## Background

We are a specialist maker of robot arms and sell through dealers, who install and service them. Training centres, exhibitions and small factories ask these dealers for an arm that does real handling work and arrives ready to show itself on a raised floor. We need a six-axis industrial robot arm with a cover for its floor well and a demonstration tool: a mock hand holding a mock hammer. The control cabinet exists.

## Goals

- Payload 6 kg, with 12 kg of equipment on the elbow.
- Reach 1373 mm, from base axis to wrist centre.
- Speeds, base to tool: 150, 160, 170, 400, 400 and 520°/s.
- Base turn at least 300°; forearm roll 170° and wrist bend 120° each way.
- Wrist loads of 16, 10 and 6 N m about roll, bend and tool axes.
- Repeatability ±0.1 mm.
- Demonstration tool under 1.5 kg, with a soft hand and hammer.
- 1,500 sets a year, at a works cost below €12,000 each without cabinet.

## Constraints

- Complete set under 160 kg.
- 200 V three-phase supply, 1 kW mean draw.
- Indoors, two shifts, IP54. Dealers must grease every gear without dismantling the arm.
- The well is 535 by 320 mm and 60 mm deep, and reaches 150 mm ahead of the base axis. Four M16 anchors stand on a 250 mm square. The cover rises at most 40 mm above the floor and comes off with the arm in place.
- Tool face to ISO 9409-1-40-4-M6. Tool signals and air must reach the elbow.
- Our works machines, cuts gears, welds, forms sheet, paints and assembles. Suppliers offer castings, forgings, extrusions, mouldings, printed parts, heat treatment, grinding and catalogue drives.

The designer's answer:

## Reach and load at full stretch

The axes are J1 (base) to J6 (tool). The shoulder stands 150 mm ahead of J1, the upper arm is 600 mm long, and the forearm is 615 mm long and 100 mm above the elbow axis: 150 + 600 + √(615² + 100²) = 1373 mm.

The worst steady case is the arm held out level. The link weights and payload then ask about 366 N m of J2, and about 450 N m with the 12 kg on the elbow. Both are estimates still to be tested. Each kilogram at the wrist costs J2 9.81 × 1.22 = 12 N m, so weight is saved from the elbow outward.

## Where the arm, motors and cables go

| Choice | Taken | Rejected, and why |
|---|---|---|
| Upper arm | One beam on the left | A fork: the reducers have their own main bearings, so a second cheek has nothing to carry |
| Cables at the base | Through a hollow J1 | A loop outside: 300° round a 280 mm drum needs about 730 mm of travel |
| J5 and J6 motors | In the forearm and wrist | Behind the elbow: nested shafts would fill the passage that the cables need. The motors' weight costs J2 only 9.81 × (1.3 × 1.01 + 0.65 × 1.21) = 21 N m |
| J4 gearing | Own spur train | A bought hollow reducer: the cost aim favours gears cut in our works |

## Six drives against what they must do

| Axis | Needed, N m | Rated / peak, N m | Motor and ratio | Motor speed / limit, rpm |
|---|---|---|---|---|
| J1 | acceleration | 450 / 1000 | 1 kW, 144.9 | 3620 / 4200 |
| J2 | 366; 450 with elbow load | 412 / 1029 | 1 kW, 153 | 4080 / 4200 |
| J3 | about 120 (estimate) | 167 / 412 | 750 W, 161 | 4560 / 5000 |
| J4 | 16 | 45 / 65 | 400 W, 60.2 | 4020 / 5000 |
| J5 | 10 | 22 / 35 | 200 W, 67.6 | 4510 / 5000 |
| J6 | 6 | 11 / 30 | 100 W, 50 | 4330 / 5000 |

At low speed J2's motor could give 4 × 153 = 612 N m before losses, so the reducer sets the limit. The nameplates add up to 3.45 kW; a mean of 1 kW allows 29% average use. All motors are 200 V servos with brakes and absolute encoders.

J1 to J3 use bought cycloidal reducers and J6 a strain-wave unit. J1's motor stands beside the axis and drives a 101-tooth centre gear with a 23-tooth pinion, which leaves a 44 mm cable passage through the guard tube.

## Stops that take an overrun

J1 has a steel post on the base and a dog under the turret. They meet 114 mm from the axis, where the peak drive force is 1000 / 0.114 = 8.8 kN. On the 28 by 16 mm post, with a lever of at most 38 mm, that gives 8770 × 38 / 1195 = 279 MPa, below the 345 MPa yield of S355 at this thickness. An overrun at full speed bends the post, which is then replaced. Whether it still stops the arm isn't shown; the energy has to be worked out, and the post thickened if it gives way. J2 and J3 run against urethane blocks on the upper arm, sized to take 270 and 58 J in a third of their thickness.

## A slim upper arm

The upper arm is 46 mm thick at its reducer pads, with a cable channel open to the outside. At J2's peak torque the beam sees at most 1029 × 10³ × 54 / (3.1 × 10⁶) = 18 MPa, and from a 27 kN blow on its stop, 120 mm from J2, about 56 MPa, so stiffness governs. Ductile iron is about 2.4 times as stiff as aluminium in the same section, and its cast lugs also take the stop blows.

## Taking the play out of the forearm roll

J4 runs through 17:68, 17:68 and 17:64 teeth. The flanks stay as hobbed and hardened, because grinding them works against the cost aim. That leaves 0.12 mm of play in a mesh. At the last gear, of 40 mm pitch radius, this would move a flange 100 mm off the axis by 0.12 / 40 × 100 = 0.30 mm, or ±0.15 mm against the ±0.1 mm allowed.

The last two meshes therefore have split gears pushed apart by springs. In the main gear, eight springs of 71 N at 31.5 mm give 17.9 N m; the other mesh gives about 17 N m at J4. Both exceed the 16 N m wrist load, but the second by only 7%, which the springs' tolerance can use up: stiffer springs are needed unless their maker can hold the force.

The hollow spindle has a 20 mm bore and runs in two preloaded tapered roller bearings. Their effective spread is only about 41 mm, so any play there would show some fourteen times larger at the flange. A shim behind the front retainer sets the preload with the case shut.

## Bending and turning the tool

J5 uses a 34:46 spur pair and a bought 50:1 hypoid set. A crossed-roller bearing carries the gear side of the wrist and a ball bearing the cable side. J6's motor hangs inside the wrist box, directly behind its reducer.

## Pieces, materials and processes

| Pieces | Material | Process and what it asks |
|---|---|---|
| Base, turret | Cast iron | Sand cast and milled; draft, one core each |
| Upper arm | Ductile iron | Sand cast, milled on both sides |
| Elbow and forearm housings, J4 case, wrist body, forearm covers | A356 | Gravity die cast; at 1,500 a year the dies cost less than pressure dies, and sand cores form the closed rooms |
| Gears and pinions | 16MnCr5 | Turned, hobbed, carburised; seats ground |
| Spindle, hub, trunnion, spacers, tool flange | C45 | Turned; running seats of the spindle and hub ground |
| Forearm tube, wrist flange, gear plate, J5 block and bracket | 6061-T6 | Turned or milled |
| Sheet covers, cable clamps | DC01 | Laser-cut, bent where needed |
| Well lining, floor cover | S235 | Laser-cut and sawn, welded |
| Gaskets | NBR, EPDM sponge | Cut from sheet |
| Mock hand, hammer | Self-skinning foam | Moulded |

## Cables across five moving joints

The harness makes a slack loop in the base, rises through J1, and crosses shoulder and elbow in sleeved loops. Tool signals and air end at a plate on the elbow. Four leads go on through the J4 spindle to J5 and J6. The two J6 leads lie loose under the forearm's side cover and take the wrist's bend as twist. Slit rubber inserts hold each lead separately.

## The floor cover

Two halves of 5 mm plate on 30 mm tube rise 35 mm. They slide in from the sides round the drum, and four M5 screws hold them to the well lining, so the anchors can be reached with the arm standing.

A plain opening for the cables behind the base, 292 mm wide and 224 mm long, would let a foot drop 95 mm into the well. The plates therefore run up to the base, the lower plug and the two cables, and no gap there is wider than 40 mm. A 5 mm upright across the lining stands on the well's floor, 82 mm behind the connector plate, and bears both halves. The lower plug and the encoders' cells are changed with the cover off.

## Assembly and service

The base is fitted out first, then come J1, turret, shoulder drive and upper arm. The J4 gearbox is built on its plate and bolted shut to the elbow. The wrist unit is built on the bench and held by four M6 screws that stand outside the forearm tube. The harness is threaded before the covers close. J1 to J5 have grease nipples and outlets; J6 has two plugged ports.

## Check against the brief

| Target | Verdict |
|---|---|
| Payload 6 kg | Met for holding by the estimate, 366 of 412 N m at J2; to be tested in motion |
| 12 kg on the elbow as well | Missed at full stretch for reducer life: 450 N m is 9% over the rating, though far below peak. As the load is an estimate, J2 must before release get a reducer rated for at least 500 N m, which may cost weight, money and larger seats in turret and upper arm |
| Reach | Met, 1373 mm |
| Speeds | Met by motor speed; to be tested under load |
| Base, roll, bend | Met: 340°, ±190°, ±140° |
| Wrist loads | Met: 45, 22 and 11 N m rated |
| Repeatability | To be tested; the backlash of J5's hypoid set has yet to be fixed |
| Tool mass and softness | Met: about 1.1 kg; hand and hammer are foam |
| Set under 160 kg | Met as modelled, about 147 kg from summed weights; that leaves 13 kg for the larger J2 reducer |
| 200 V; 1 kW mean | Voltage met; draw to be tested |
| IP54, two-shift duty | To be tested |
| Greasing | Met |
| Well and anchors; removable cover | Met; lining 529 by 314 mm, anchor holes on a 250 mm square, cover 35 mm high, and closed behind the base up to plug and cables |
| Tool face; elbow services | Met; the spigot is held to 50 h8 and the recess to 25 H7 |
| Cost | Not costed; parts and works hours for 1,500 sets a year have to be summed before release. Served by gravity dies, the J4 train and its unground flanks |

Weak spots still open: the shoulder sleeve bends to about 75 mm radius, only 2.2 times its diameter; it needs a flexing test, and a longer loop if it fails. The J4 rear shaft bearings are estimated at 7,000 to 9,000 h at rated torque and full speed; their life in two-shift use has to be worked out, and larger ones drawn if it is too short. The wrist axes have no hard stops, so the controller must keep their limits; it has to be shown that the existing cabinet does so safely, or J4 and J5 need stops.
The gravest weak spot is the J2 reducer. The model still has the one rated at 412 N m; the ratio, seats, weight and price of a larger one have to be worked out before release.

The cover's seam is only 10 mm long in front and 43 mm behind, and crosses the end bars. The plate juts at most 68 mm past its supports, so 1000 N on 100 mm of its edge gives at most 1000 × 68 / 417 = 163 MPa. Between the upright and the rear end bar it spans about 150 mm, which gives 1000 × 150 / 4 / 417 = 90 MPa. Both are below the 235 MPa yield of S235. A sample is still to be loaded.

design.py (build123d, millimetres) builds the pieces and their assembly, and ends with product, the parts list, where each made piece names the folder of its shop programs. Part 1 of 5:

FILE: design.py
"""Six-axis industrial arm, 6 kg payload and 1373 mm reach, standing in a covered well and carrying a mock hammer."""
import math
from functools import cache
from typing import NamedTuple

from build123d import *

PX, PY, PZ, NX, NY, NZ = (1, 0, 0), (0, 1, 0), (0, 0, 1), (-1, 0, 0), (0, -1, 0), (0, 0, -1)
ORIGIN = (0, 0, 0)
STANDING = (Align.CENTER, Align.CENTER, Align.MIN)
HANGING = (Align.CENTER, Align.CENTER, Align.MAX)


class Holes(NamedTuple):
    """Equal holes: their mouths, the way out of the metal, "drill", "tap" or "ream", and a counterbore (d, depth)."""
    at: list
    out: tuple
    kind: str
    d: float
    depth: float
    through: bool = False
    seat: tuple = None
    fine: float = None

    @property
    def pitch(self):
        return self.fine or PITCH[self.d]


class Bore(NamedTuple):
    """A stepped bore: (diameter, depth from the mouth, is it a fit with a lead-in)."""
    at: tuple
    out: tuple
    steps: list


class Gear(NamedTuple):
    """Involute spur teeth, 20 degrees, between two heights of their piece."""
    module: float
    teeth: int
    z0: float
    z1: float

    @property
    def r(self):
        return self.module * self.teeth / 2

    @property
    def tip(self):
        return self.r + self.module


class Motor(NamedTuple):
    side: float
    pilot: float
    pcd: float
    screw: int
    flange: float
    shaft: float
    shaft_l: float
    stator_l: float
    brake_l: float
    encoder_l: float
    rotor: float
    leads: int  # 1: the plugs point to the flange, -1: away from it, 0: they go on from the encoder's end
    power_lead: float

    @property
    def keyed(self):
        return self.side > 60

    @property
    def flat(self):
        return self.shaft / 2 - (1 if self.shaft > 10 else 0.5)


class Reducer(NamedTuple):
    """Cycloidal reducer; heights are from the output face."""
    flange: float
    flange_z: tuple
    pilot: float
    carrier: float
    bearing: tuple
    case_pcd: float
    case_screw: int
    output_pcd: float
    output_angles: tuple


class Folded(NamedTuple):
    """Sheet with one flap, bent up about the edge from the last corner to the first; the flap's corners are (along that edge, out)."""
    corners: list
    flap: list
    angle: float
    t: float


class Stop(NamedTuple):
    """A lug on the upper arm with a urethane block (radial, high, thick) at each end. Angles run about the joint at height z; half reaches a block's free face; its screws lie these distances off r."""
    z: float
    r: float
    middle: float
    half: float
    tail: float
    top_y: float
    buffer: tuple
    overrun: float
    screws: tuple


class Scissor(NamedTuple):
    """A gear with a thin loose twin, which a ring of springs turns against it."""
    gear: Gear
    r: float
    springs: int


class Key(NamedTuple):
    """A parallel key to DIN 6885: the radii of its slot's floor and of the keyway's top, and the height of its middle on the shaft."""
    width: float
    length: float
    floor: float
    top: float
    z: float


class Mark(NamedTuple):
    """A witness line; those on the two sides of a joint line up at its zero."""
    ends: list
    out: tuple
    depth: float = 1


def polar(r, angle, centre=(0, 0)):
    return centre[0] + r * math.cos(math.radians(angle)), centre[1] + r * math.sin(math.radians(angle))


def spaced(count, first=0):
    return tuple(first + k * 360 / count for k in range(count))


def circle_of(centre, axis, pcd, angles):
    """Points of a bolt circle about the x, y or z direction."""
    x, y, z = centre
    flat = [polar(pcd / 2, a) for a in angles]
    return [{"x": (x, y + u, z + v), "y": (x + u, y, z + v), "z": (x + u, y + v, z)}[axis] for u, v in flat]


def four(u, v):
    return [(u, v), (-u, v), (-u, -v), (u, -v)]


def oblong(u0, u1, v0, v1, r=0):
    return [(u0, v0, r), (u1, v0, r), (u1, v1, r), (u0, v1, r)]


# ---- Screws and fits
PITCH = {3: 0.5, 4: 0.7, 5: 0.8, 6: 1, 8: 1.25, 10: 1.5, 12: 1.75, 16: 2}
CLEAR = {3: 3.4, 4: 4.5, 5: 5.5, 6: 6.6, 8: 9, 10: 11, 12: 13.5, 16: 18}
HEAD = {3: 5.5, 4: 7, 5: 8.5, 6: 10, 8: 13, 10: 16, 12: 18, 16: 24}
HEX_KEY = {3: 2.5, 4: 3, 5: 4, 6: 5, 8: 6, 10: 8, 12: 10, 16: 14}
LEAD_IN = 0.5
SLIP = 0.02    # off a spigot's radius
TIGHT = 0.015  # on a pressed shaft's radius
NIP = 0.01     # on the diameter of a bearing's seat or a dowel; twice that for the crossed roller bearing and three times for the needle cup, in aluminium
K5 = 0.002     # on the radius of a journal up to 30; the deep-groove bearings have C3 clearance
RING_NIP = 0.2  # a clamped bearing ring stands this far out of its seat or off its journal
LIP = 0.5      # how far a shaft spreads a seal's lip
SEAL_NIP = 0.1  # on the radius of a lip seal's rubber jacket
BACKLASH = 0.06  # off each tooth; the flanks stay as hobbed and hardened, and scissor gears take up the play of J4
DOWEL, DOWEL_SLIP, DOWEL_L = 4, 4.05, 10
CORD, GROOVE_W, GROOVE_DEPTH = 2, 2.7, 1.6  # O-rings, squeezed 20%
GASKET, GASKET_GAP = 1, 0.8  # as cut and as squeezed; machined joint faces without a gasket or O-ring take flange sealant
SPONGE, SPONGE_SPACER = 3, (5.3, 9, 2)  # a soft gasket as cut, and the rings at its screws that it is squeezed down to
BONDED_SEAL = (12.7, 18, 1.5)  # under the heads of the bolts that stand in grease
SEALANT_GAP, MARK_W, LUG_DRAFT = 0.05, 2, 1.5

# ---- Links, ranges and pose (zero: upper arm upright, forearm level, flange forward)
SHOULDER_HEIGHT, SHOULDER_AHEAD, UPPER_ARM, ELBOW_RISE, FOREARM, FLANGE_OUT = 450, 150, 600, 100, 615, 100
# J3 counts from the upper arm here: at one end the wrist nears the shoulder, at the other the arm nears the elbow's cable loop.
# The controller counts it from the level, where it runs through 315 degrees (-170 to 145) as J2 leans.
RANGE = {"J1": (-170, 170), "J2": (-90, 160), "J3": (-78, 120), "J4": (-190, 190), "J5": (-140, 140), "J6": (-360, 360)}
POSE = {"J1": -5, "J2": -58, "J3": -76.5, "J4": 0, "J5": 89, "J6": 0}
MOUNT_Z = -60  # heights count from the stage floor; the foot is bolted down in a well under it
J2_X, J2_Z = -SHOULDER_AHEAD, MOUNT_Z + SHOULDER_HEIGHT

# ---- Drives, to catalogue sizes
MAIN_MOTOR = Motor(90, 80, 100, 6, 10, 14, 36, 104, 28, 26, 52, 1, 9)
J3_MOTOR = Motor(80, 70, 90, 5, 8, 14, 36, 80, 26, 24, 46, 1, 7)
J4_MOTOR = Motor(60, 50, 70, 4, 6, 14, 30, 70, 24, 22, 32, -1, 7)
J5_MOTOR = Motor(60, 50, 70, 4, 6, 14, 30, 54, 22, 20, 32, -1, 6)
J6_MOTOR = Motor(40, 30, 46, 3, 5, 8, 25, 56, 22, 18, 22, 0, 5)
MOTOR_PILOT_H, MOTOR_COLLAR, KEY, MOTOR_SOCKET = 3, 6, 5, 8
CORNERS = spaced(4, 45)
J1_REDUCER = Reducer(208, (6, 59), 176, 144, (136, 164), 192, 8, 112, spaced(6, 30))
J2_REDUCER = Reducer(182, (12, 27), 152, 124, (116, 140), 167, 8, 96, (0, 48, 69, 90, 111, 132, 180, 228, 249, 270, 291, 312))
J3_REDUCER = Reducer(146, (11, 23), 124, 96, (90, 112), 135, 6, 70, (-35, 0, 35, 145, 180, 215))
CASE_ANGLES = spaced(16, 11.25)
J1_CASE_ANGLES, TABLE_BOLTS = spaced(16, 6.25), (0, 3, 4, 5, 6, 7, 10, 11, 12, 13, 15)  # the other five taps lie under the motor, the wall and the saddle
MAIN_BEARING_Z, MAIN_BEARING_W, REDUCER_SEAL_Z, REDUCER_SEAL_W, CARRIER_L = (15, 44), 12, 7, 7, 59
B698, B608, B6806, B6812, B7201, CROSSED_ROLLER, HK1412 = (8, 19, 6), (8, 22, 7), (30, 42, 7), (60, 78, 10), (12, 32, 10), (30, 55, 10), (14, 20, 12)
T32910, T32906, CUP_SLOPE = (50, 72, 15, 12), (30, 47, 12, 9), 0.22  # tapered roller bearings: bore, outside, width, width of the cup
END_FLOAT, SHIM_T = 0.5, 0.5  # behind a floating outer ring; shims are chosen in steps of 0.02 about this size
SHAFT_TAP, INPUT_GEAR_END, END_WASHER = 13, 62, (6.4, 18, 1.6)
MOTOR_SEAL = {17: 23, 15: 21, 8: 15}  # every motor has an oil seal in its nose (journal: outside) and an O-ring under its flange
RING_PINS, REDUCER_TAP, CARRIER_GRIP, OUTPUT_O_RING = 40, 20, 46, {J1_REDUCER: 89, J2_REDUCER: 70, J3_REDUCER: 46}  # inside the bolt circles
CASE_O_RING, CASE_O_RING_Z = {J1_REDUCER: 177, J2_REDUCER: 148, J3_REDUCER: 120}, 56.3
J6_BEARING, J6_BEARING_Z, J6_O_RING = (44, 56, 8), 22, 50
AIR_FITTING, TOOL_SOCKET, LARGE_NIPPLE, SMALL_NIPPLE = (10, 9, 14, 12, 14, 4), (10, 9, 14, 13, 12, 1), (10, 6, 11, 6.5, 12, 2), (6, 6, 7, 6.5, 11, 2)
J1_SEAL, J4_SEAL, J4_TAIL_SEAL, J5_SEAL = (48, 62, 8), (55, 63, 5), (25, 32, 4), (37, 47, 4)
SIGNAL_D, AIR_D, CABLE_NIP = 5, 6, 0.3  # the holes in rubber are smaller than their lines by the nip
GROMMET_NIP, SMALL_GROMMET_NIP, GROMMET_LIP = 1.1, 0.6, 1.5

# ---- Hatch in the stage floor: two halves that lift off the anchors
HATCH_X, HATCH_Y, HATCH_T, RAIL, RAIL_WALL, BAR_T, HATCH_LIP = (-152, 388), 182, 5, 30, 2, 5, 4
HATCH_BACK_X, PLUG_Y = 158, (-74, 32)  # the halves run up to the connector plate and the lower plug
PLUG_WAY = [(150, -5), (250, -5), (250, PLUG_Y[1], 4), (150, PLUG_Y[1])]
CABLE_WAY = [(150, -5), (345, -5), (345, 58, 4), (250, 58), (250, -PLUG_Y[0], 4), (150, -PLUG_Y[0])]  # this half is turned over in its place
HATCH_SEAM, SILL_W, SILL_BACK, SILL_T = 0.25, 10, 11, 5
RAIL_L, RAIL_Y = HATCH_X[1] - HATCH_X[0] - 2 * HATCH_LIP, HATCH_Y - HATCH_LIP - RAIL
BAR_H, SILL_L = RAIL - SILL_T, 2 * RAIL_Y - 1
STRAP_W, STRAP_SCREW = 32, 8  # a strap stands on each sill of the lining, and is tacked there with both halves screwed to it
BAR_TAP = Holes([(BAR_T / 2, STRAP_SCREW, 0)], PX, "tap", 5, BAR_T, True)
WELL_X, WELL_Y = RAIL_L / 2 - BAR_T / 2, 156
WELL_WALL = [(-WELL_X, 0.2), (-WELL_X, WELL_Y), (WELL_X, WELL_Y), (WELL_X, 0.2)]
# An upright across the lining bears the halves behind the base, and dips under the lower plug
WELL_RIB_X, WELL_RIB_TOP, WELL_RIB_DIP = 226, RAIL - MOUNT_Z, 78
WELL_RIB = [(1 - WELL_Y, 0), (WELL_Y - 1, 0), (WELL_Y - 1, -MOUNT_Z), (SILL_L / 2, -MOUNT_Z), (SILL_L / 2, WELL_RIB_TOP), (PLUG_Y[1], WELL_RIB_TOP), (PLUG_Y[1], WELL_RIB_DIP),
            (PLUG_Y[0], WELL_RIB_DIP), (PLUG_Y[0], WELL_RIB_TOP), (-SILL_L / 2, WELL_RIB_TOP), (-SILL_L / 2, -MOUNT_Z), (1 - WELL_Y, -MOUNT_Z)]

# ---- Base
STOCK, COVER_STOCK = 3, 2  # on the machined faces of castings
FOOT, FOOT_T, DRUM_R, BOX_X, BOX_Y, BASE_WALL = oblong(-143.5, 151, -146, 146, 20), 22, 141, 148, 104, 11
DECK_Z, DRUM_TOP, DECK_UNDER, CARRIER_Z, PANEL_X, PANEL_T = 178, 176.5, 154, 174, 140, 4
PANEL = oblong(-96, 96, 10, 172, 5)
BASE_WINDOW = oblong(-81, 81, 18, 152, 6)
ANCHOR_HOLES = Holes([(x, y, MOUNT_Z + FOOT_T) for x, y in four(125, 125)], PZ, "drill", CLEAR[16], FOOT_T, True)
GUARD_FLANGE, GUARD_FLANGE_T, GUARD_TUBE_L, GUARD_O_RING = 64, 4, 107.5, 59
BASE_BORE = Bore((0, 0, DECK_Z), PZ, [(J1_REDUCER.carrier, 4, True), (GUARD_FLANGE, 4 + GUARD_FLANGE_T, True), (50, DECK_Z - DECK_UNDER, False)])
CARRIER_TAPS = Holes(circle_of((0, 0, CARRIER_Z), "z", J1_REDUCER.output_pcd, J1_REDUCER.output_angles), PZ, "tap", 12, CARRIER_Z - DECK_UNDER, True)
POST_X, POST_PITCH, POST_L, POST_FOOT, POST_FOOT_T, POST_H, POST_ROOT, STOP_W = 124, 42, 28, 58, 12, 56, 6, 16
POST_Z, POST_SLOT = DECK_Z - 4, oblong(104, 156, -POST_FOOT / 2 - 0.05, POST_FOOT / 2 + 0.05, 5.5)
POST_MARK = Mark([(-4, 0, POST_H), (POST_L / 2 + 1, 0, POST_H)], PZ)
POST_HALF = [(POST_FOOT / 2, 0, 0), (POST_FOOT / 2, POST_FOOT_T, 0), (STOP_W / 2, POST_FOOT_T, POST_ROOT), (STOP_W / 2, POST_H, 0)]
POST = POST_HALF + [(-y, z, r) for y, z, r in POST_HALF[::-1]]
POST_TAPS = Holes([(POST_X, s * POST_PITCH / 2, POST_Z) for s in (1, -1)], PZ, "tap", 8, 15)
POST_HOLES = Holes([(0, s * POST_PITCH / 2, POST_FOOT_T) for s in (1, -1)], PZ, "drill", CLEAR[8], POST_FOOT_T, True)
PANEL_TAPS = Holes([(PANEL_X, y, z) for y in (-89, 89) for z in (22, 92, 163)], PX, "tap", 5, 10)
GREASE_R, GREASE_Z = 39, 164
BASE_NIPPLE_TAP = Holes([(-136.5, 0, GREASE_Z)], NX, "tap", 10, 9, fine=1)
BASE_GREASE_WAY = Holes(BASE_NIPPLE_TAP.at, NX, "drill", 9, 103)
BASE_GREASE_PORT = Holes([(-GREASE_R, 0, CARRIER_Z)], PZ, "drill", 6, CARRIER_Z - GREASE_Z)
GUARD_TUBE = [(22, 0, 1), (GUARD_FLANGE / 2 - GROOVE_W, 0), (GUARD_FLANGE / 2 - GROOVE_W, GROOVE_DEPTH), (GUARD_FLANGE / 2 - SLIP, GROOVE_DEPTH, 0.3), (GUARD_FLANGE / 2 - SLIP, GUARD_FLANGE_T),
              (J1_SEAL[0] / 2, GUARD_FLANGE_T), (J1_SEAL[0] / 2, GUARD_TUBE_L, 1.2), (22, GUARD_TUBE_L, 0.5)]
SOCKETS, SOCKET_CUT, SOCKET_SCREWS, HOOD_L = [(-21, 43), (-21, 107)], (82, 35), four(51.5, 16), 102  # rectangular connectors, size 16B
BATTERY_AT, BATTERY_BOX, BATTERY_SCREWS, CELL_D, CELL_L, CELL_PITCH = (61, 86), (32, 113), [(0, 62), (0, -62)], 26, 50, 27
SOCKET_FLANGE_T, SOCKET_H, SOCKET_BACK, GLAND_U, GLAND_L = 4, 28, 16, -22, 24
HOOD, HOOD_INSERT = oblong(-46.5, 46.5, -21.5, 21.5, 6), [(-38, -16), (38, -16), (38, 10), (32, 16), (-38, 16)]
CELL_PLACES = [(k - 1.5) * CELL_PITCH for k in range(4)]
BATTERY_CAP_T, BATTERY_CAP_TAPS = 7, Holes([(s * 12, s * CELL_PITCH, SOCKET_FLANGE_T) for s in (1, -1)], PZ, "tap", 3, 10)
AIR_INLET_AT = (-62, 141)
PANEL_SCREW_TAPS = Holes([(y + u, z + v, PANEL_T) for y, z in SOCKETS for u, v in SOCKET_SCREWS]
                         + [(BATTERY_AT[0] + u, BATTERY_AT[1] + v, PANEL_T) for u, v in BATTERY_SCREWS], PZ, "tap", 4, PANEL_T, True)
AIR_INLET_TAP = Holes([(*AIR_INLET_AT, PANEL_T)], PZ, "tap", 10, PANEL_T, True, fine=1)
EARTH_TAP, EARTH_WASHER, LUG_BARREL = Holes([(-66, 75, 0)], NZ, "tap", 4, PANEL_T, True), (4.3, 8, 1), (8, 0, 10)  # inside the plate

# ---- J1 gears
CENTRE_GEAR, J1_PINION = Gear(1.25, 101, 0, 12), Gear(1.25, 23, 16.5, 30.5)
J1_MOTOR_ANGLE, CENTRE_GEAR_Z, SLEEVE_Z, SLEEVE_FLANGE_T = 40, 244, (205, 268), 8
J1_MOTOR_AT = polar(CENTRE_GEAR.r + J1_PINION.r, J1_MOTOR_ANGLE)
CENTRE_GEAR_BLANK = [(32, 0, 0.5), (CENTRE_GEAR.tip, 0), (CENTRE_GEAR.tip, CENTRE_GEAR.z1), (32, CENTRE_GEAR.z1, 0.5)]
CENTRE_GEAR_HOLES = Holes(circle_of((0, 0, CENTRE_GEAR.z1), "z", 78, spaced(6)), PZ, "drill", CLEAR[4], CENTRE_GEAR.z1, True, (8, 4))
J1_PINION_BLANK = [(7, 0, 0.5), (12, 0, 0.5), (12, J1_PINION.z0), (J1_PINION.tip, J1_PINION.z0), (J1_PINION.tip, J1_PINION.z1), (7, J1_PINION.z1, 0.5)]
KEYWAY_TO = 9.3  # DIN 6885 key 5 x 5 on a 14 shaft

# ---- Turret
TABLE_R, TABLE_Z, TABLE_TOP, PAD_Z, PAD_FRONT_X, LOBE_R = 122, 233, 276, 280, -35, 60
RING_R, WALL_Y, WALL_FAR_Y, J2_FACE_Y, MOTOR_FACE_Y, MOTOR_WALL, WALL_BACK_X = 95, -46, 3, -48, 5, 18, -44
GEAR_ROOM_D, GEAR_ROOM_TOP = 138, 258
TURRET_PILOT = Bore((0, 0, TABLE_Z), NZ, [(J1_REDUCER.pilot, 3, True)])
GUARD_SEAL_DEPTH = B6812[2] + END_FLOAT
TURRET_BORE = Bore((0, 0, GEAR_ROOM_TOP), NZ, [(B6812[1], GUARD_SEAL_DEPTH, True), (J1_SEAL[1], GUARD_SEAL_DEPTH + J1_SEAL[2], True), (52, PAD_Z - GEAR_ROOM_TOP, False)])
J1_MOTOR_BORE = Bore((*J1_MOTOR_AT, PAD_Z), PZ, [(MAIN_MOTOR.pilot, 3.5, True), (38, PAD_Z - TABLE_Z - 2.5, False)])  # stops short of the O-ring's face
J1_MOTOR_TAPS = Holes(circle_of(J1_MOTOR_BORE.at, "z", MAIN_MOTOR.pcd, spaced(4, 45 + J1_MOTOR_ANGLE)), PZ, "tap", 6, 12)
J1_CASE_TAPS = circle_of((0, 0, PAD_Z), "z", J1_REDUCER.case_pcd, J1_CASE_ANGLES)
TABLE_HOLES = Holes([J1_CASE_TAPS[k] for k in TABLE_BOLTS], PZ, "drill", CLEAR[8], PAD_Z - TABLE_Z, True, (14, 8.5))
DOG_X, DOG_PITCH, DOG_L, DOG_H, DOG_Z = -124, 14, 28, 18, TABLE_Z + 6  # a pocket takes the blow, not the screws
DOG_PLAN, DOG_POCKET = oblong(-DOG_L / 2, DOG_L / 2, -STOP_W / 2, STOP_W / 2, 4.5), oblong(DOG_X - DOG_L / 2 - 0.05, DOG_X + DOG_L / 2 + 0.05, -STOP_W / 2 - 0.05, STOP_W / 2 + 0.05, 4.2)
DOG_TAPS = Holes([(DOG_X + s * DOG_PITCH / 2, 0, DOG_Z) for s in (1, -1)], NZ, "tap", 6, 15.5)
DOG_HOLES = Holes([(s * DOG_PITCH / 2, 0, DOG_H) for s in (1, -1)], PZ, "drill", CLEAR[6], DOG_H, True, (11, 6.5))
# The arm is carried folded as it stands, with both slings lashed to the upper arm, above its centre of gravity
EYEBOLT_TAPS = Holes([(98, -46, TABLE_TOP), (-97, 50, TABLE_TOP)], PZ, "tap", 8, 19, seat=(22, 3.5))  # the second on the far side
J1_MARK = Mark([(TABLE_R - 8, 0, TABLE_Z), (TABLE_R + 1, 0, TABLE_Z)], NZ, 2)
ENTRY_PLATE_R, J1_GROMMET_D, ENTRY_PLATE_TAPS = 31, 48, Holes(circle_of((0, 0, PAD_Z), "z", 72, spaced(2, 110)), PZ, "tap", 4, 7.5)  # closes the guard tube
J1_VENT_TAP = Holes([(-30, 45, TABLE_TOP)], PZ, "tap", 10, TABLE_TOP - GEAR_ROOM_TOP, True, (16, 3), fine=1)  # lets the old grease out
J2_BORE = Bore((J2_X, J2_FACE_Y, J2_Z), NY, [(J2_REDUCER.pilot, 31, True)])
J2_CASE_TAPS = Holes(circle_of(J2_BORE.at, "y", J2_REDUCER.case_pcd, CASE_ANGLES), NY, "tap", 8, 17)
J2_MOTOR_BORE = Bore((J2_X, MOTOR_FACE_Y, J2_Z), PY, [(MAIN_MOTOR.pilot, 3.5, True), (34, MOTOR_WALL, False)])
J2_MOTOR_TAPS = Holes(circle_of(J2_MOTOR_BORE.at, "y", MAIN_MOTOR.pcd, CORNERS), PY, "tap", 6, 12)
J2_NIPPLE_TAP, J2_VENT_TAP = (Holes([(J2_X, MOTOR_FACE_Y, J2_Z + s * 56)], PY, "tap", 10, MOTOR_WALL, True, fine=1) for s in (1, -1))
# A block takes an overrun at full speed, stretched and with both loads (J2 270 J at 27 kN, J3 58 J at 10 kN), in a third of its thickness
J2_STOP, J3_STOP = Stop(0, 120, 78.5, 34.5, 166, -50, (52, 21, 60), 1.5, (-10, 10)), Stop(UPPER_ARM, 87.5, 257, 28, 113, -54, (25, 17, 34), 1, (0,))
J2_FACES = [J2_STOP.middle + end + s * (J2_STOP.half + J2_STOP.overrun) for s, end in zip((-1, 1), RANGE["J2"])]
J3_FACES = [J3_STOP.middle + end + s * (J3_STOP.half + J3_STOP.overrun) for s, end in zip((-1, 1), RANGE["J3"])]
TURRET_LUG_Y, ELBOW_LUG_Y, BUFFER_BACK = -70.5, -70.5, 6
TURRET_LUG = [(*polar(r, a, (J2_X, J2_Z)), c) for r, a, c in ((147, J2_FACES[0], 2), (90, J2_FACES[0], 0), (90, J2_FACES[1], 0), (149, J2_FACES[1], 3))] + [(-49.5, 255, 3)]
LUG_RELIEF = Holes([(*J1_CASE_TAPS[10][:2], PAD_Z + 28)], PZ, "drill", TABLE_HOLES.seat[0], 28)  # lets a table bolt pass the lug
WALL_USER_TAP = Holes([(-198, WALL_Y, 309)], NY, "tap", 6, 10)
J2_MARK = Mark([circle_of((J2_X, WALL_Y, J2_Z), "y", d, [J2_STOP.middle])[0] for d in (192, 202)], NY, 3)
GUARD_X, GUARD_Y, GUARD_Z = -47, -48, 322
CABLE_GUARD = Folded([(-4, 80), (-30, 113, 6), (-109, 113, 6), (-120, 41, 2), (-78, 41, 2), (-76, -4, 2), (-41, -4, 2), (-43, -40, 2), (-8, -40, 2), (-8, 0, 1), (-4, 0)], [(0, 24, 3), (80, 24, 3)], 90, 2)
GUARD_HOLES = Holes([(0, y, 18) for y in (17, 62)], PX, "drill", CLEAR[5], CABLE_GUARD.t, True)
GUARD_TAPS = Holes([(GUARD_X, GUARD_Y + z, GUARD_Z + y) for _, y, z in GUARD_HOLES.at], PX, "tap", 5, 10)
GUARD_SEAT, GUARD_SEAT_Y = oblong(GUARD_X, 0, GUARD_Z - 10, 440, 9), -18
SADDLE_T, SADDLE_W, SADDLE_FOOT, SADDLE_SCREW = 1.5, 14, 11, 7.5
TURRET_SADDLE, ARM_SADDLE = (37, 57), (28, 32)  # width and height inside; each closes on a slit rubber insert
LOOP_D, CABLE_TIE = 34, (3.6, 1.2, 0.8)
WRIST_PAD = (23, 17, 25)  # sponge that presses the J6 leads: width, height as squeezed, and free
TURRET_SADDLE_AT, BASE_SADDLE_AT = (46, -58, PAD_Z), (-20, -75, DECK_UNDER)
BASE_SADDLE_TAPS = Holes([(BASE_SADDLE_AT[0], BASE_SADDLE_AT[1] + s * (TURRET_SADDLE[0] / 2 + SADDLE_SCREW), DECK_UNDER) for s in (1, -1)], NZ, "tap", 4, 8)
TURRET_SADDLE_TAPS = Holes([(TURRET_SADDLE_AT[0] + s * (TURRET_SADDLE[0] / 2 + SADDLE_SCREW), *TURRET_SADDLE_AT[1:]) for s in (1, -1)], PZ, "tap", 4, 8)

# ---- Upper arm (z along it, from J2)
ARM_IN_Y, ARM_BACK_Y, ARM_OUT_Y, OUTPUT_Y, HUB_FACE_Y, RECESS_Y, CHANNEL_Y, ARM_PADS_Z = -72, -73, -118, -75, -113, -108, -82, (72, 548)
SHOULDER_HUB_R, ELBOW_HUB_R, ARM_HALF, ARM_WAIST_Z = 85, 67, 54, (195, 485)
HUB_FLAT_R, HUB_FLATS = 82.3, range(210, 331, 30)
RECESSES = [(0, 37, 62), (UPPER_ARM, 24, 48)]  # height, inner and outer radius of the screw seats
CHANNEL = [(-35, 72, 14), (35, 72, 14), (35, 190, 10), (30, 204, 10), (30, 562, 26), (-30, 562, 26), (-30, 204, 10), (-35, 190, 10)]
ARM_BORES = [Bore((0, ARM_IN_Y, z), PY, [(r.carrier, ARM_IN_Y - OUTPUT_Y, True)]) for z, r in ((0, J2_REDUCER), (UPPER_ARM, J3_REDUCER))]
SHOULDER_HOLES, ELBOW_HOLES = (Holes(circle_of((0, RECESS_Y, z), "y", r.output_pcd, r.output_angles), NY, "drill", CLEAR[10], OUTPUT_Y - RECESS_Y, True)
                               for z, r in ((0, J2_REDUCER), (UPPER_ARM, J3_REDUCER)))
ARM_MARKS = [Mark([circle_of((0, stop.top_y, stop.z), "y", 2 * r, [stop.middle])[0] for r in (stop.r - stop.buffer[0] / 2, stop.r + 10)], PY) for stop in (J2_STOP, J3_STOP)]
ARM_COVER_TAPS = Holes([(x, ARM_OUT_Y, z) for x in (-36, 36) for z in (217, 424)], NY, "tap", 6, 12)
ARM_COVER_END_TAPS = Holes([(x, ARM_OUT_Y, 486) for x in (-35, 35)], NY, "tap", 4, 8)
ARM_SADDLE_Z = (200, 460)
ARM_SADDLE_TAPS = Holes([(s * (ARM_SADDLE[0] / 2 + SADDLE_SCREW), CHANNEL_Y, z) for z in ARM_SADDLE_Z for s in (1, -1)], NY, "tap", 4, ARM_BACK_Y - CHANNEL_Y, True)
ARM_COVER = Folded([(44, 166), (44, 492, 6), (30, 504, 6), (-30, 504, 6), (-44, 492, 6), (-44, 199)], [(20, 50, 5), (80, 22, 5)], 28, 2)
TIE_HOLES, FLAP_TIE_HOLES, TIE_HOLE_D = [(6, 191), (18, 187), (31, 185)], [(16, 15), (25, 40), (28, 10), (41, 10), (80, 10)], 4

# ---- Elbow housing (origin on J3, forearm toward -x)
J3_FACE_Y, ELBOW_FAR_Y, ELBOW_FRONT_X, ELBOW_SEAM_X, J3_CLEAR_R = -52, 25, -94, -36, 74.5
ELBOW_CROWN = [(69, 107, 7), (11, 165, 7), (-93, 167, 7)]
ELBOW_SIDE, ELBOW_BOX, J3_PAD_TOP = [(0, 0, 78), *ELBOW_CROWN, (-93, 32, 7)], [(69, 57, 7), *ELBOW_CROWN, (-93, 57, 7)], 46
ELBOW_ROOM, ELBOW_ROOM_Y = [(-74, 58, 5), (66, 58, 5), (66, 102, 8), (5, 163, 8), (-74, 163, 8)], (-45, 18)
WALL_POCKET_AT, WALL_POCKET = (-76, 0, 28), [(0, 0), (12, 0), (10.5, 32, 3), (0, 32)]  # evens the wall
SLOPE = Plane(origin=(36, -13, 144), x_dir=(1, 0, -1), z_dir=(1, 0, 1))
OUTLET_PLATE, OUTLET_WINDOW, OUTLET_T = oblong(-29, 29, -30, 30, 4), oblong(-16, 16, -22, 22, 6), 3
OUTLET_SCREWS = four(23, 24)
OUTLET_TAPS = Holes([tuple(SLOPE.from_local_coords(p)) for p in OUTLET_SCREWS], tuple(SLOPE.z_dir), "tap", 4, 9, True)
OUTLET_PORTS = Holes([(-8, y, OUTLET_T) for y in (-11, 11)], PZ, "tap", 10, OUTLET_T, True, fine=1)
J3_BORE = Bore((0, J3_FACE_Y, 0), NY, [(J3_REDUCER.pilot, 35, True)])
J3_CASE_TAPS = Holes(circle_of(J3_BORE.at, "y", J3_REDUCER.case_pcd, CASE_ANGLES), NY, "tap", 6, 15)
J3_MOTOR_BORE = Bore((0, MOTOR_FACE_Y, 0), PY, [(J3_MOTOR.pilot, 3.5, True), (34, MOTOR_WALL, False)])
J3_MOTOR_TAPS = Holes(circle_of(J3_MOTOR_BORE.at, "y", J3_MOTOR.pcd, CORNERS), PY, "tap", 5, 10)
J3_NIPPLE_TAP, J3_VENT_TAP = (Holes(circle_of(J3_MOTOR_BORE.at, "y", 96, [a]), PY, "tap", 10, MOTOR_WALL, True, fine=1) for a in (270, 0))
# The lugs are cast oversize; their faces are milled with the sweep of the buffers
ELBOW_LUGS = [[polar(72, J3_FACES[0] + 3), (-91, 46, 2), (-91, 72, 6), (-60, 70, 6), polar(72, 130)], [polar(72, J3_FACES[1] - 3), (73, 67, 2), (72, 77, 3), (28, 77, 3), polar(72, 67)]]
J3_SWEEP = [(0, 0), polar(150, J3_FACES[0]), (-140, -100), (115, -100), polar(150, J3_FACES[1])]
COVER_SEAT = [(ELBOW_SEAM_X, 50), (27, 50), (27, 78), (100, 78), (100, 200), (ELBOW_SEAM_X, 200)]
J3_MARK = Mark([circle_of(J3_BORE.at, "y", d, [J3_STOP.middle])[0] for d in (149, 156)], NY, 2)
ENTRY_AT, ENTRY_D, ENTRY_HOLE_D, ENTRY_BOOT, LEAD_HOLE_AT, LEAD_HOLE_D = (10, 105), 44, 38, 12, (50, 78), 22
LEAD_HOLE = Holes([(LEAD_HOLE_AT[0], ELBOW_FAR_Y, LEAD_HOLE_AT[1])], PY, "drill", LEAD_HOLE_D, ELBOW_FAR_Y - ELBOW_ROOM_Y[1], True)
ELBOW_COVER, COVER_T = [(-34, 88, 2), (-20, 79, 2), (70, 79, 3), (70, 108, 3), (11, 167, 3), (-34, 167, 2)], 2
ELBOW_COVER_TAPS = Holes([(x, J3_FACE_Y, z) for x, z in ((-4, 135), (-21, 98), (60, 96))], NY, "tap", 5, ELBOW_ROOM_Y[0] - J3_FACE_Y, True)
TIE_BRACKET, TIE_BRACKET_W = [(-13, 89), (-13, 128), (32, 128)], 15
ELBOW_USER_TAPS = Holes([(x, J3_FACE_Y - STOCK, z) for x, z in ((-42, 116), (-46, 72))], NY, "tap", 5, 5)

# ---- J4 gear case (origin on J4 in the split face, x to the far side, y up, z to the rear)
SPLIT_X, CASE_FRONT, CASE_FLOOR, GEAR_PLATE_T, J4_MOTOR_Z = -110, -56, -42, 16, 48
CASE_OUTLINE = [(-68, -48, 8), (-30, -80, 8), (30, -80, 8), (90, -22, 8), (90, 44, 8), (36, 86, 8), (-24, 86, 8), (-68, 35, 8)]
CASE_PAD, CASE_SIDE_X, CASE_CORED_R = oblong(-20, 16, 70, 92, 4), -65, 33
J4_PINION, J4_WHEEL, J4_SECOND = Gear(0.8, 17, 42.5, 50), Gear(0.8, 68, 0, 6), Gear(0.8, 17, -23, -7)
J4_COUNTER, J4_THIRD, J4_GEAR = Gear(0.8, 68, 0, 10), Gear(1.25, 17, -40.6, -22.1), Gear(1.25, 64, -2, 11.5)
SECOND_ANGLE, J4_MOTOR_ANGLE = -18, -46
# The last two meshes are scissored: 71 N a spring, which is 17 N m at J4 in each
MAIN_SCISSOR, WHEEL_SCISSOR, SCISSOR_T, SCISSOR_FLOAT = Scissor(J4_GEAR, 31.5, 8), Scissor(J4_COUNTER, 16, 4), 4, 0.2
SPRING_D, SPRING_WIRE, SPRING_COILS, SPRING_FREE, SPRING_FITTED, SPRING_POCKET = 5, 1, 4.5, 11, 9, (8.2, 11.2, 2.6)
THIRD_WHEEL_Z, SECOND_WHEEL_Z = J4_THIRD.z1 + SCISSOR_FLOAT + SCISSOR_T, J4_SECOND.z1
THIRD_AT = (0, J4_GEAR.r + J4_THIRD.r)
SECOND_AT = polar(J4_COUNTER.r + J4_SECOND.r, SECOND_ANGLE, THIRD_AT)
J4_MOTOR_AT = polar(J4_WHEEL.r + J4_PINION.r, J4_MOTOR_ANGLE, SECOND_AT)
J4_BOSS = [(J4_MOTOR_AT[0] + u, J4_MOTOR_AT[1] + v, 5) for u, v in four(30, 30)]
CASE_ROOM = [(0, 0, 52), (0, -20, 49), (36, -8, 32), (*J4_MOTOR_AT, 15), (*SECOND_AT, 30.5), (*THIRD_AT, 30.5)]
# The spindle runs in two tapered roller bearings, face to face. The shim under the retainer preloads them by 0.12 when cold, and is changed from the front with the case shut.
FRONT_CUP_NIP, REAR_CUP_NIP = 0.06, 0.05  # on the diameter: the cups stay tight when the aluminium is warm
RETAINER_D, RETAINER_T, RETAINER_HUB, RETAINER_SPIGOT, RETAINER_LIP, RETAINER_O_RING = 116, 3, 82, 2, 1.5, 75
J4_SHIM, REAR_SHOULDER, CAGE_ROOM = (65, 72, SHIM_T), 43, 3  # shim and shoulder bear on the cups outside their raceways
J4_BEARING_Z = CASE_FRONT + RETAINER_SPIGOT + SHIM_T
J4_GEAR_Z, REAR_CONE_Z = J4_BEARING_Z + T32910[2], T32906[3] - T32906[2]
SEAL_TRACK_END = J4_BEARING_Z - 0.5  # clear of the front cone, which the main gear presses home and backs
CASE_BORE = Bore((0, 0, CASE_FRONT), NZ, [(T32910[1] - FRONT_CUP_NIP, CASE_FLOOR - CASE_FRONT, True)])
# The last pinion runs in a needle cup. The three ball bearings are pressed on their shafts first, and slide in their seats.
CASE_SEATS = [Bore((*THIRD_AT, CASE_FLOOR), PZ, [(HK1412[1] - 3 * NIP, HK1412[2] + 0.2, True)]), Bore((*SECOND_AT, CASE_FLOOR), PZ, [(B698[1], B698[2], True), (B698[1] - 4, B698[2] + 1, False)])]
PLATE_SEATS = [Bore((*at, 0), NZ, [(B608[1], B608[2] + END_FLOAT, True), (B608[1] - 4, B608[2] + END_FLOAT + 1, False)]) for at in (THIRD_AT, SECOND_AT)]
PLATE_BORE = Bore(ORIGIN, NZ, [(T32906[1] - REAR_CUP_NIP, T32906[3], True), (REAR_SHOULDER, T32906[3] + CAGE_ROOM, False), (J4_TAIL_SEAL[1], GEAR_PLATE_T, True)])
J4_MOTOR_BORE = Bore((*J4_MOTOR_AT, J4_MOTOR_Z), PZ, [(J4_MOTOR.pilot, 3.5, True), (27, J4_MOTOR_Z, False)])
J4_MOTOR_TAPS = Holes(circle_of(J4_MOTOR_BORE.at, "z", J4_MOTOR.pcd, CORNERS), PZ, "tap", 4, 11.5)
CASE_SCREWS, CASE_DOWELS = [(-58, 30), (26, -70), (66, -32), (69, 50.5), (33, 78.5)], [(-20, -72), (81, 30)]
CASE_HOLES = Holes([(*p, CASE_FRONT) for p in CASE_SCREWS], NZ, "drill", CLEAR[5], -CASE_FRONT, True, (9.5, 6))
CASE_TAPS = Holes([(*p, 0) for p in CASE_SCREWS], NZ, "tap", 5, GEAR_PLATE_T, True)
CASE_DOWEL_HOLES, PLATE_DOWEL_HOLES = (Holes([(*p, 0) for p in CASE_DOWELS], out, "ream", d, 6) for out, d in ((PZ, DOWEL_SLIP), (NZ, DOWEL)))
# The gearbox is bolted on shut, from outside: through the case on the near side, and through two ears of the elbow on the far side
CASE_BOLTS, EAR_SCREWS = [(-39, 54), (-57, -37), (-39, -60)], [(34, 59), (34, -25), (34, -40)]
CASE_BOLT_HOLES = Holes([(*p, CASE_FRONT) for p in CASE_BOLTS], NZ, "drill", CLEAR[6], -CASE_FRONT, True, (11, 6.5))
PLATE_HOLES = Holes([(*p, 0) for p in CASE_BOLTS], NZ, "drill", CLEAR[6], GEAR_PLATE_T, True)
ELBOW_FRONT_TAPS = Holes([(ELBOW_FRONT_X, y, ELBOW_RISE + z) for y, z in CASE_BOLTS], NX, "tap", 6, 16)
EAR_T, EAR_Y, EARS_Z = 11, (20, 43), [(52, 84), (150, 169)]
EAR_HOLES = Holes([(ELBOW_FRONT_X, y, ELBOW_RISE + z) for y, z in EAR_SCREWS], NX, "drill", CLEAR[6], EAR_T, True)
PLATE_EAR_TAPS = Holes([(*p, GEAR_PLATE_T) for p in EAR_SCREWS], PZ, "tap", 6, 10.5)
ELBOW_DOWELS = [(-46, 5), (15, 32)]
PLATE_BACK_DOWEL_HOLES = Holes([(*p, GEAR_PLATE_T) for p in ELBOW_DOWELS], PZ, "ream", DOWEL_SLIP, 6)
ELBOW_DOWEL_HOLES = Holes([(ELBOW_FRONT_X, y, ELBOW_RISE + z) for y, z in ELBOW_DOWELS], NX, "ream", DOWEL, 6)
ELBOW_CABLE_WAY = Bore((ELBOW_FRONT_X, 0, ELBOW_RISE), NX, [(28, ELBOW_ROOM[0][0] - ELBOW_FRONT_X, False)])
RETAINER_ANGLES, RETAINER_PCD = spaced(8, 24), 106
RETAINER_TAPS = Holes(circle_of((0, 0, CASE_FRONT), "z", RETAINER_PCD, RETAINER_ANGLES), NZ, "tap", 4, 8.5)
RETAINER_HOLES = Holes(circle_of(ORIGIN, "z", RETAINER_PCD, RETAINER_ANGLES), PZ, "drill", CLEAR[4], RETAINER_T, True)
SEAL_MOUTH = RETAINER_SPIGOT + SHIM_T - CAGE_ROOM
SEAL_FLOOR = SEAL_MOUTH - J4_SEAL[2]
RETAINER_FRONT = SEAL_FLOOR - RETAINER_LIP
RETAINER = [(J4_SEAL[0] / 2 + 1, RETAINER_FRONT), (RETAINER_HUB / 2, RETAINER_FRONT, 0.5), (RETAINER_HUB / 2, -RETAINER_T), (RETAINER_D / 2, -RETAINER_T, 1), (RETAINER_D / 2, 0), (T32910[1] / 2 - 2 * SLIP, 0),
            (T32910[1] / 2 - 2 * SLIP, RETAINER_SPIGOT, 0.3), (J4_SHIM[0] / 2, RETAINER_SPIGOT), (J4_SHIM[0] / 2, SEAL_MOUTH), (J4_SEAL[1] / 2, SEAL_MOUTH, 0.5), (J4_SEAL[1] / 2, SEAL_FLOOR), (J4_SEAL[0] / 2 + 1, SEAL_FLOOR)]
CASE_PLUG_TAPS = Holes([(CASE_SIDE_X, y, -21) for y in (21, -28)], NX, "tap", 6, 20, True)
CASE_NIPPLE_TAP = Holes([(CASE_SIDE_X, -7, -15)], NX, "tap", 6, 16, True, (12, 7))
CASE_USER_TAPS = Holes([(CASE_SIDE_X, y, z) for y, z in ((7, -21), (-18, -21), (-8, -29))], NX, "tap", 5, 8)
# The spindle's nose is no larger than its seal, so retainer and seal come off over it
NOSE_SPIGOT, NOSE_PCD, SPINDLE_BORE, GEAR_SEAT, SPINDLE_END_Z = 28, 41, 20, 34, 18
SPINDLE_FACE_Z, SKIRT_Z = CASE_FRONT + RETAINER_FRONT - 1, CASE_FRONT - RETAINER_T - 1
SPINDLE = [(SPINDLE_BORE / 2, SPINDLE_FACE_Z - 3, 1), (NOSE_SPIGOT / 2 - SLIP, SPINDLE_FACE_Z - 3, 0.5), (NOSE_SPIGOT / 2 - SLIP, SPINDLE_FACE_Z), (J4_SEAL[0] / 2, SPINDLE_FACE_Z, 1),
           (J4_SEAL[0] / 2, SEAL_TRACK_END, 0.8), ((T32910[0] + NIP) / 2, SEAL_TRACK_END), ((T32910[0] + NIP) / 2, J4_GEAR_Z, 0.5), (GEAR_SEAT / 2 - SLIP, J4_GEAR_Z), (GEAR_SEAT / 2 - SLIP, REAR_CONE_Z, 0.3),
           ((T32906[0] + NIP) / 2, REAR_CONE_Z), ((T32906[0] + NIP) / 2, T32906[3], 0.5), (J4_TAIL_SEAL[0] / 2, T32906[3]), (J4_TAIL_SEAL[0] / 2, SPINDLE_END_Z, 1), (SPINDLE_BORE / 2, SPINDLE_END_Z, 1)]
NOSE_ANGLES = spaced(8, 22.5)
NOSE_TAPS = Holes(circle_of((0, 0, SPINDLE_FACE_Z), "z", NOSE_PCD, NOSE_ANGLES), NZ, "tap", 6, 9.5)
NOSE_DOWEL_HOLE = Holes([(NOSE_PCD / 2, 0, SPINDLE_FACE_Z)], NZ, "ream", DOWEL, 6)
J4_GEAR_PCD, J4_GEAR_WEB = 43, 5.3
SPINDLE_TAPS = Holes(circle_of((0, 0, J4_GEAR_Z), "z", J4_GEAR_PCD, spaced(8)), PZ, "tap", 4, 8)
J4_GEAR_BLANK = [(GEAR_SEAT / 2, 0, 0.5), (35.5, 0), (35.5, J4_GEAR.z0), (J4_GEAR.tip, J4_GEAR.z0), (J4_GEAR.tip, J4_GEAR.z1), (25.75, J4_GEAR.z1), (25.75, J4_GEAR_WEB), (GEAR_SEAT / 2, J4_GEAR_WEB)]
J4_GEAR_HOLES = Holes(circle_of((0, 0, J4_GEAR_WEB), "z", J4_GEAR_PCD, spaced(8)), PZ, "drill", CLEAR[4], J4_GEAR_WEB, True)
SCISSOR_HUB_L, SCISSOR_JOURNAL = REAR_CONE_Z - SCISSOR_FLOAT - J4_GEAR_Z - J4_GEAR.z1, 16
MAIN_SCISSOR_BLANK = [(GEAR_SEAT / 2, 0, 0.5), (J4_GEAR.tip, 0), (J4_GEAR.tip, SCISSOR_T), (20, SCISSOR_T), (20, SCISSOR_HUB_L, 0.5), (GEAR_SEAT / 2, SCISSOR_HUB_L, 0.5)]
WHEEL_SCISSOR_BLANK = [(SCISSOR_JOURNAL / 2, 0, 0.3), (J4_COUNTER.tip, 0), (J4_COUNTER.tip, SCISSOR_T), (SCISSOR_JOURNAL / 2, SCISSOR_T, 0.3)]
WHEEL_SEAT, COUNTER_SEAT, SHAFT_NECK, THRUST_FACE, THRUST_WASHER = 10, 12, 10, 17.5, (14, 18, 1)
J4_WHEEL_BLANK, J4_COUNTER_BLANK = ([(seat / 2, 0, 0.5), (g.tip, 0), (g.tip, g.z1), (seat / 2, g.z1, 0.5)] for g, seat in ((J4_WHEEL, WHEEL_SEAT), (J4_COUNTER, COUNTER_SEAT)))
# The countershafts' ball bearings are pressed on as tightly as the spindle's, so that their inner rings don't creep under load
JOURNAL_R, NEEDLE_TRACK_R, THRUST_Z, COUNTER_END_Z = (B608[0] + NIP) / 2, HK1412[0] / 2 - K5, CASE_FLOOR + THRUST_WASHER[2], THIRD_WHEEL_Z + J4_COUNTER.z1
REAR_JOURNAL = [(JOURNAL_R, 0), (JOURNAL_R, B608[2], 0.5), (0, B608[2])]
J4_SECOND_BLANK = [(0, CASE_FLOOR - B698[2]), (JOURNAL_R, CASE_FLOOR - B698[2], 0.5), (JOURNAL_R, CASE_FLOOR), (SHAFT_NECK / 2, CASE_FLOOR), (SHAFT_NECK / 2, J4_SECOND.z0), (J4_SECOND.tip, J4_SECOND.z0), (J4_SECOND.tip, J4_SECOND.z1),
                   (WHEEL_SEAT / 2 + TIGHT, SECOND_WHEEL_Z), (WHEEL_SEAT / 2 + TIGHT, 0, 0.3), *REAR_JOURNAL]
J4_THIRD_BLANK = [(0, CASE_FLOOR - HK1412[2] + END_FLOAT), (NEEDLE_TRACK_R, CASE_FLOOR - HK1412[2] + END_FLOAT, 0.8), (NEEDLE_TRACK_R, THRUST_Z), (THRUST_FACE / 2, THRUST_Z), (THRUST_FACE / 2, J4_THIRD.z0), (J4_THIRD.tip, J4_THIRD.z0),
                  (J4_THIRD.tip, J4_THIRD.z1), (SCISSOR_JOURNAL / 2 - SLIP, J4_THIRD.z1), (SCISSOR_JOURNAL / 2 - SLIP, THIRD_WHEEL_Z, 0.3), (COUNTER_SEAT / 2 + TIGHT, THIRD_WHEEL_Z), (COUNTER_SEAT / 2 + TIGHT, COUNTER_END_Z, 0.3),
                  (SHAFT_NECK / 2, COUNTER_END_Z), (SHAFT_NECK / 2, 0), *REAR_JOURNAL]

WHEEL_KEY, COUNTER_KEY = Key(3, 6, 3.2, 6.4, SECOND_WHEEL_Z + 3.3), Key(4, 8, 3.5, 7.8, THIRD_WHEEL_Z + J4_COUNTER.z1 / 2)
PINION_HUB_R, J4_PINION_HUB = 12, 28
J4_PINION_BLANK = [(0, 0), (PINION_HUB_R, 0, 0.5), (PINION_HUB_R, J4_PINION_HUB), (5.6, J4_PINION_HUB), (5.6, J4_PINION.z0), (J4_PINION.tip, J4_PINION.z0), (J4_PINION.tip, J4_PINION.z1), (0, J4_PINION.z1)]
J4_PINION_BORE = Holes([ORIGIN], NZ, "ream", J4_MOTOR.shaft, J4_MOTOR.shaft_l - MOTOR_COLLAR)
PINION_SET_TAP = Holes([(PINION_HUB_R, 0, 8)], PX, "tap", 5, 7, True)

# ---- Forearm (origin on J5, x toward the elbow)
NEAR_Y, FAR_Y, FORK_Y, POCKET_Y, FORK_X, FOREARM_BACK_X = -47, 67, 40, 55, 120, 266
FOREARM_ROWS = [(NEAR_Y - STOCK, 38, 39, 39, 268), (-30, 39, 46, 45, 269), (FORK_Y, 42, 51, 47.5, 271), (FAR_Y + STOCK, 41, 49, 45, 269)]  # y, nose radius, half height amid and behind, length
FORK = [(-60, -70), (150, -70), (FORK_X, -36, 10), (FORK_X, 36, 10), (150, 70), (-60, 70)]
MOTOR_ROOM_X, MOTOR_ROOM = (128, 260), [(-41, -32, 4), (-27, -38.5, 6), (46, -40, 4), (46, -31.5), (75, -31.5), (75, 31.5), (46, 31.5), (46, 40, 4), (-27, 38.5, 6), (-41, 32, 4)]
ENCODER_ROOM_X, ENCODER_ROOM = 241, [(-41, -27, 6), (75, -27), (75, 27), (-41, 27, 6)]  # narrower, which leaves metal for the flange's screws
NEAR_WINDOW = oblong(165, 236, -22, 22, 10)
RIB_X, RIB = (147, 159), [(-50, -50), (80, -50), (80, -28), (8, -28, 3), (8, 28, 3), (80, 28), (80, 50), (-50, 50)]
GEAR_POCKET = [(-34, -34, 33), (118, -34, 6), (126, -41, 6), (167, -41, 6), (167, 41, 6), (126, 41, 6), (120, 36.5, 6), (36, 36.5, 6), (22, 34, 6), (-34, 34, 33)]
J5_BEARING_Y = POCKET_Y + RING_NIP - CROSSED_ROLLER[2]
J5_BORE = Bore((0, POCKET_Y, 0), PY, [(CROSSED_ROLLER[1] - 2 * NIP, POCKET_Y - J5_BEARING_Y, True), (J5_SEAL[1], POCKET_Y - FORK_Y, True)])
TRUNNION_BORE = Bore((0, NEAR_Y, 0), NY, [(B6806[1], B6806[2], True)])  # the outer ring floats; the crossed roller bearing locates the wrist
# The wrist unit comes off its flange by four screws that stand outside the tube. The flange's own screws then lie open, and behind it those of the tube.
WRIST_FLANGE, WRIST_FLANGE_T, WRIST_FLANGE_PCD, WRIST_SPIGOT, BUSH_HOLE, WRIST_FLANGE_PIN = oblong(-47, 47, -46, 46, 11), 12, 102, 38, 30, (DOWEL, 20)
TUBE_D, TUBE_BORE, TUBE_PCD, TUBE_ANGLES, TUBE_END_T, TUBE_X = 90, 64, 77, spaced(8, 22.5), 12, FOREARM_BACK_X + WRIST_FLANGE_T
TUBE_L = FOREARM + SPLIT_X + SPINDLE_FACE_Z - TUBE_X
SKIRT_END, SKIRT_R = TUBE_L + SKIRT_Z - SPINDLE_FACE_Z, RETAINER_HUB / 2 + 1
FOREARM_BORE = Bore((FOREARM_BACK_X, 0, 0), PX, [(WRIST_SPIGOT, FOREARM_BACK_X - MOTOR_ROOM_X[1], True)])
FOREARM_TAPS = Holes(circle_of(FOREARM_BORE.at, "x", WRIST_FLANGE_PCD, CORNERS), PX, "tap", 6, 12)
FOREARM_PIN_HOLE = Holes([(FOREARM_BACK_X, 0, TUBE_PCD / 2)], PX, "ream", DOWEL_SLIP, 6)
WRIST_FLANGE_HUB = [(BUSH_HOLE / 2, -3, 0.5), (WRIST_SPIGOT / 2 - SLIP, -3, 0.5), (WRIST_SPIGOT / 2 - SLIP, 0), (TUBE_BORE / 2 - 2 * SLIP, 0), (TUBE_BORE / 2 - 2 * SLIP, WRIST_FLANGE_T + 3, 0.5), (BUSH_HOLE / 2, WRIST_FLANGE_T + 3, 0.5)]
WRIST_UNIT_HOLES = Holes(circle_of((0, 0, WRIST_FLANGE_T), "z", WRIST_FLANGE_PCD, CORNERS), PZ, "drill", CLEAR[6], WRIST_FLANGE_T, True, (11, 6.5))
WRIST_FLANGE_HOLES = Holes(circle_of(ORIGIN, "z", TUBE_PCD, TUBE_ANGLES), NZ, "drill", CLEAR[5], WRIST_FLANGE_T, True, (9.5, 6))
WRIST_FLANGE_PIN_HOLE = Holes([(0, TUBE_PCD / 2, 0)], NZ, "ream", DOWEL, WRIST_FLANGE_T, True)
TUBE = [(TUBE_BORE / 2, 0, 0.5), (TUBE_D / 2, 0, 0.5), (TUBE_D / 2, SKIRT_END, 0.5), (SKIRT_R, SKIRT_END, 0.3), (SKIRT_R, TUBE_L), (NOSE_SPIGOT / 2, TUBE_L, 0.5),
        (NOSE_SPIGOT / 2, TUBE_L - TUBE_END_T), (TUBE_BORE / 2, TUBE_L - TUBE_END_T)]
TUBE_TAPS = Holes(WRIST_FLANGE_HOLES.at, NZ, "tap", 5, 12)
TUBE_PIN_HOLE = Holes(WRIST_FLANGE_PIN_HOLE.at, NZ, "ream", DOWEL_SLIP, 6)
TUBE_HOLES = Holes(circle_of((0, 0, TUBE_L), "z", NOSE_PCD, NOSE_ANGLES), PZ, "drill", CLEAR[6], TUBE_END_T, True)
TUBE_DOWEL_HOLE = Holes([(NOSE_PCD / 2, 0, TUBE_L)], PZ, "ream", DOWEL_SLIP, 6)
TUBE_MARK, RETAINER_MARK = Mark([(SKIRT_R - 1, 0, SKIRT_END), (TUBE_D / 2 + 1, 0, SKIRT_END)], PZ, 2), Mark([(r / 2, 0, -RETAINER_T) for r in (TUBE_D, RETAINER_PCD)], NZ, 0.5)
CLAMP_RING, CLAMP_RING_PCD = (48, 67, 2), 61
CLAMP_RING_TAPS = Holes(circle_of(J5_BORE.at, "y", CLAMP_RING_PCD, spaced(8)), PY, "tap", 3, 9)
SIDE_COVER_SCREWS, GEAR_COVER_SCREWS = [(x, z) for x in (113, 247) for z in (-32, 32)], [(-37.5, 0)] + [(x, s * z) for x, z in ((14, 38), (104, 42), (153, 45), (200, 40), (250, 38)) for s in (1, -1)]
SIDE_COVER_TAPS = [Holes([(x, NEAR_Y, z) for x, z in pair], NY, "tap", 5, 8, through) for pair, through in ((SIDE_COVER_SCREWS[:2], True), (SIDE_COVER_SCREWS[2:], False))]
GEAR_COVER_TAPS = Holes([(x, FAR_Y, z) for x, z in GEAR_COVER_SCREWS], PY, "tap", 3, 7)
SIDE_COVER_R, SIDE_COVER_L, SIDE_COVER_H, SIDE_COVER_END_H, SIDE_COVER_SLOPE_X, SIDE_COVER_NOSE_X, SIDE_CHANNEL_R, SIDE_CHANNEL_H = 38, 265, 24, 8, 223, -14, 33.5, 20
CHANNEL_HALF = [(256, 18, 7), (239, 18, 8), (229, SIDE_CHANNEL_R, 8), (131, SIDE_CHANNEL_R, 8), (121, 18, 8), (105, 18, 8), (95, SIDE_CHANNEL_R, 8), (-SIDE_CHANNEL_R, SIDE_CHANNEL_R, 33)]  # waisted between the counterbores
SIDE_CHANNEL = CHANNEL_HALF + [(x, -y, r) for x, y, r in CHANNEL_HALF[::-1]]
J5_MARK = Mark([(0, NEAR_Y, z) for z in (38.5, 41)], NY, 7.5)
SIDE_COVER_HOLES = Holes([(*p, SIDE_COVER_H) for p in SIDE_COVER_SCREWS], PZ, "drill", CLEAR[5], SIDE_COVER_H, True, (18, 13))
# The two J6 leads lie loose in the cover for 430 mm, from the pad once round J5 and into a bush on its axis; that length takes the wrist's turn as twist
WRIST_PAD_X, LEAD_Y, LEAD_PITCH, SLACK_R, RETURN_X, RETURN_R, WRIST_BEND_R = 145, NEAR_Y - 3, 5.6, 27, 64, 21, 17
J5_BUSH_Y, J5_BUSH_L, J5_BUSH_ANGLE = -40, 6, 40
J5_PINION, J5_GEAR, HYPOID_RATIO = Gear(1, 34, 16.5, 25.5), Gear(1, 46, 10, 18), 50
HYPOID_Y, HYPOID_OFFSET, RING_D, RING_BACK, RING_FACE = 74, 12, 62, 4, FAR_Y - POCKET_Y - RING_NIP - SHIM_T
J5_MOTOR_Y = HYPOID_Y - math.sqrt((J5_PINION.r + J5_GEAR.r) ** 2 - HYPOID_OFFSET ** 2)
# Two dowels give the hypoid its offset; the shim under the ring sets its backlash, and the one at the pinion's shoulder its mounting distance.
# Block and motor bracket are screwed hard to one floor, so neither shim moves the spur gears' centres.
# The pinion's two flush-ground bearings stand back to back in one bore, and the cap clamps their outer rings. Their two spacers are ground
# as a set, the inner one shorter by the preload; the locked nut clamps shim, inner rings, spacers and gear.
BLOCK_X, BLOCK_HALF, BLOCK_TOP, BLOCK_FOOT, BLOCK_GRIP, BLOCK_SCREW_Z = (40, 90), 15.5, 19, 23, 32, 19.5
BLOCK_LIP, BLOCK_SHOULDER, PINION_PRELOAD = 3, 27, 0.01
BLOCK_L, BLOCK_DROP, BEARING_GAP = BLOCK_X[1] - BLOCK_X[0] - RING_NIP, HYPOID_Y - POCKET_Y, BLOCK_X[1] - BLOCK_X[0] - 2 * B7201[2]
BLOCK_HOLES = Holes([(x, BLOCK_GRIP - BLOCK_DROP, s * BLOCK_SCREW_Z) for x in (14, 36) for s in (-1, 1)], PY, "drill", CLEAR[4], BLOCK_GRIP, True)
BLOCK_DOWEL_HOLES = Holes([(25, -BLOCK_DROP, z) for z in (-18, 18)], NY, "ream", DOWEL_SLIP, 6)
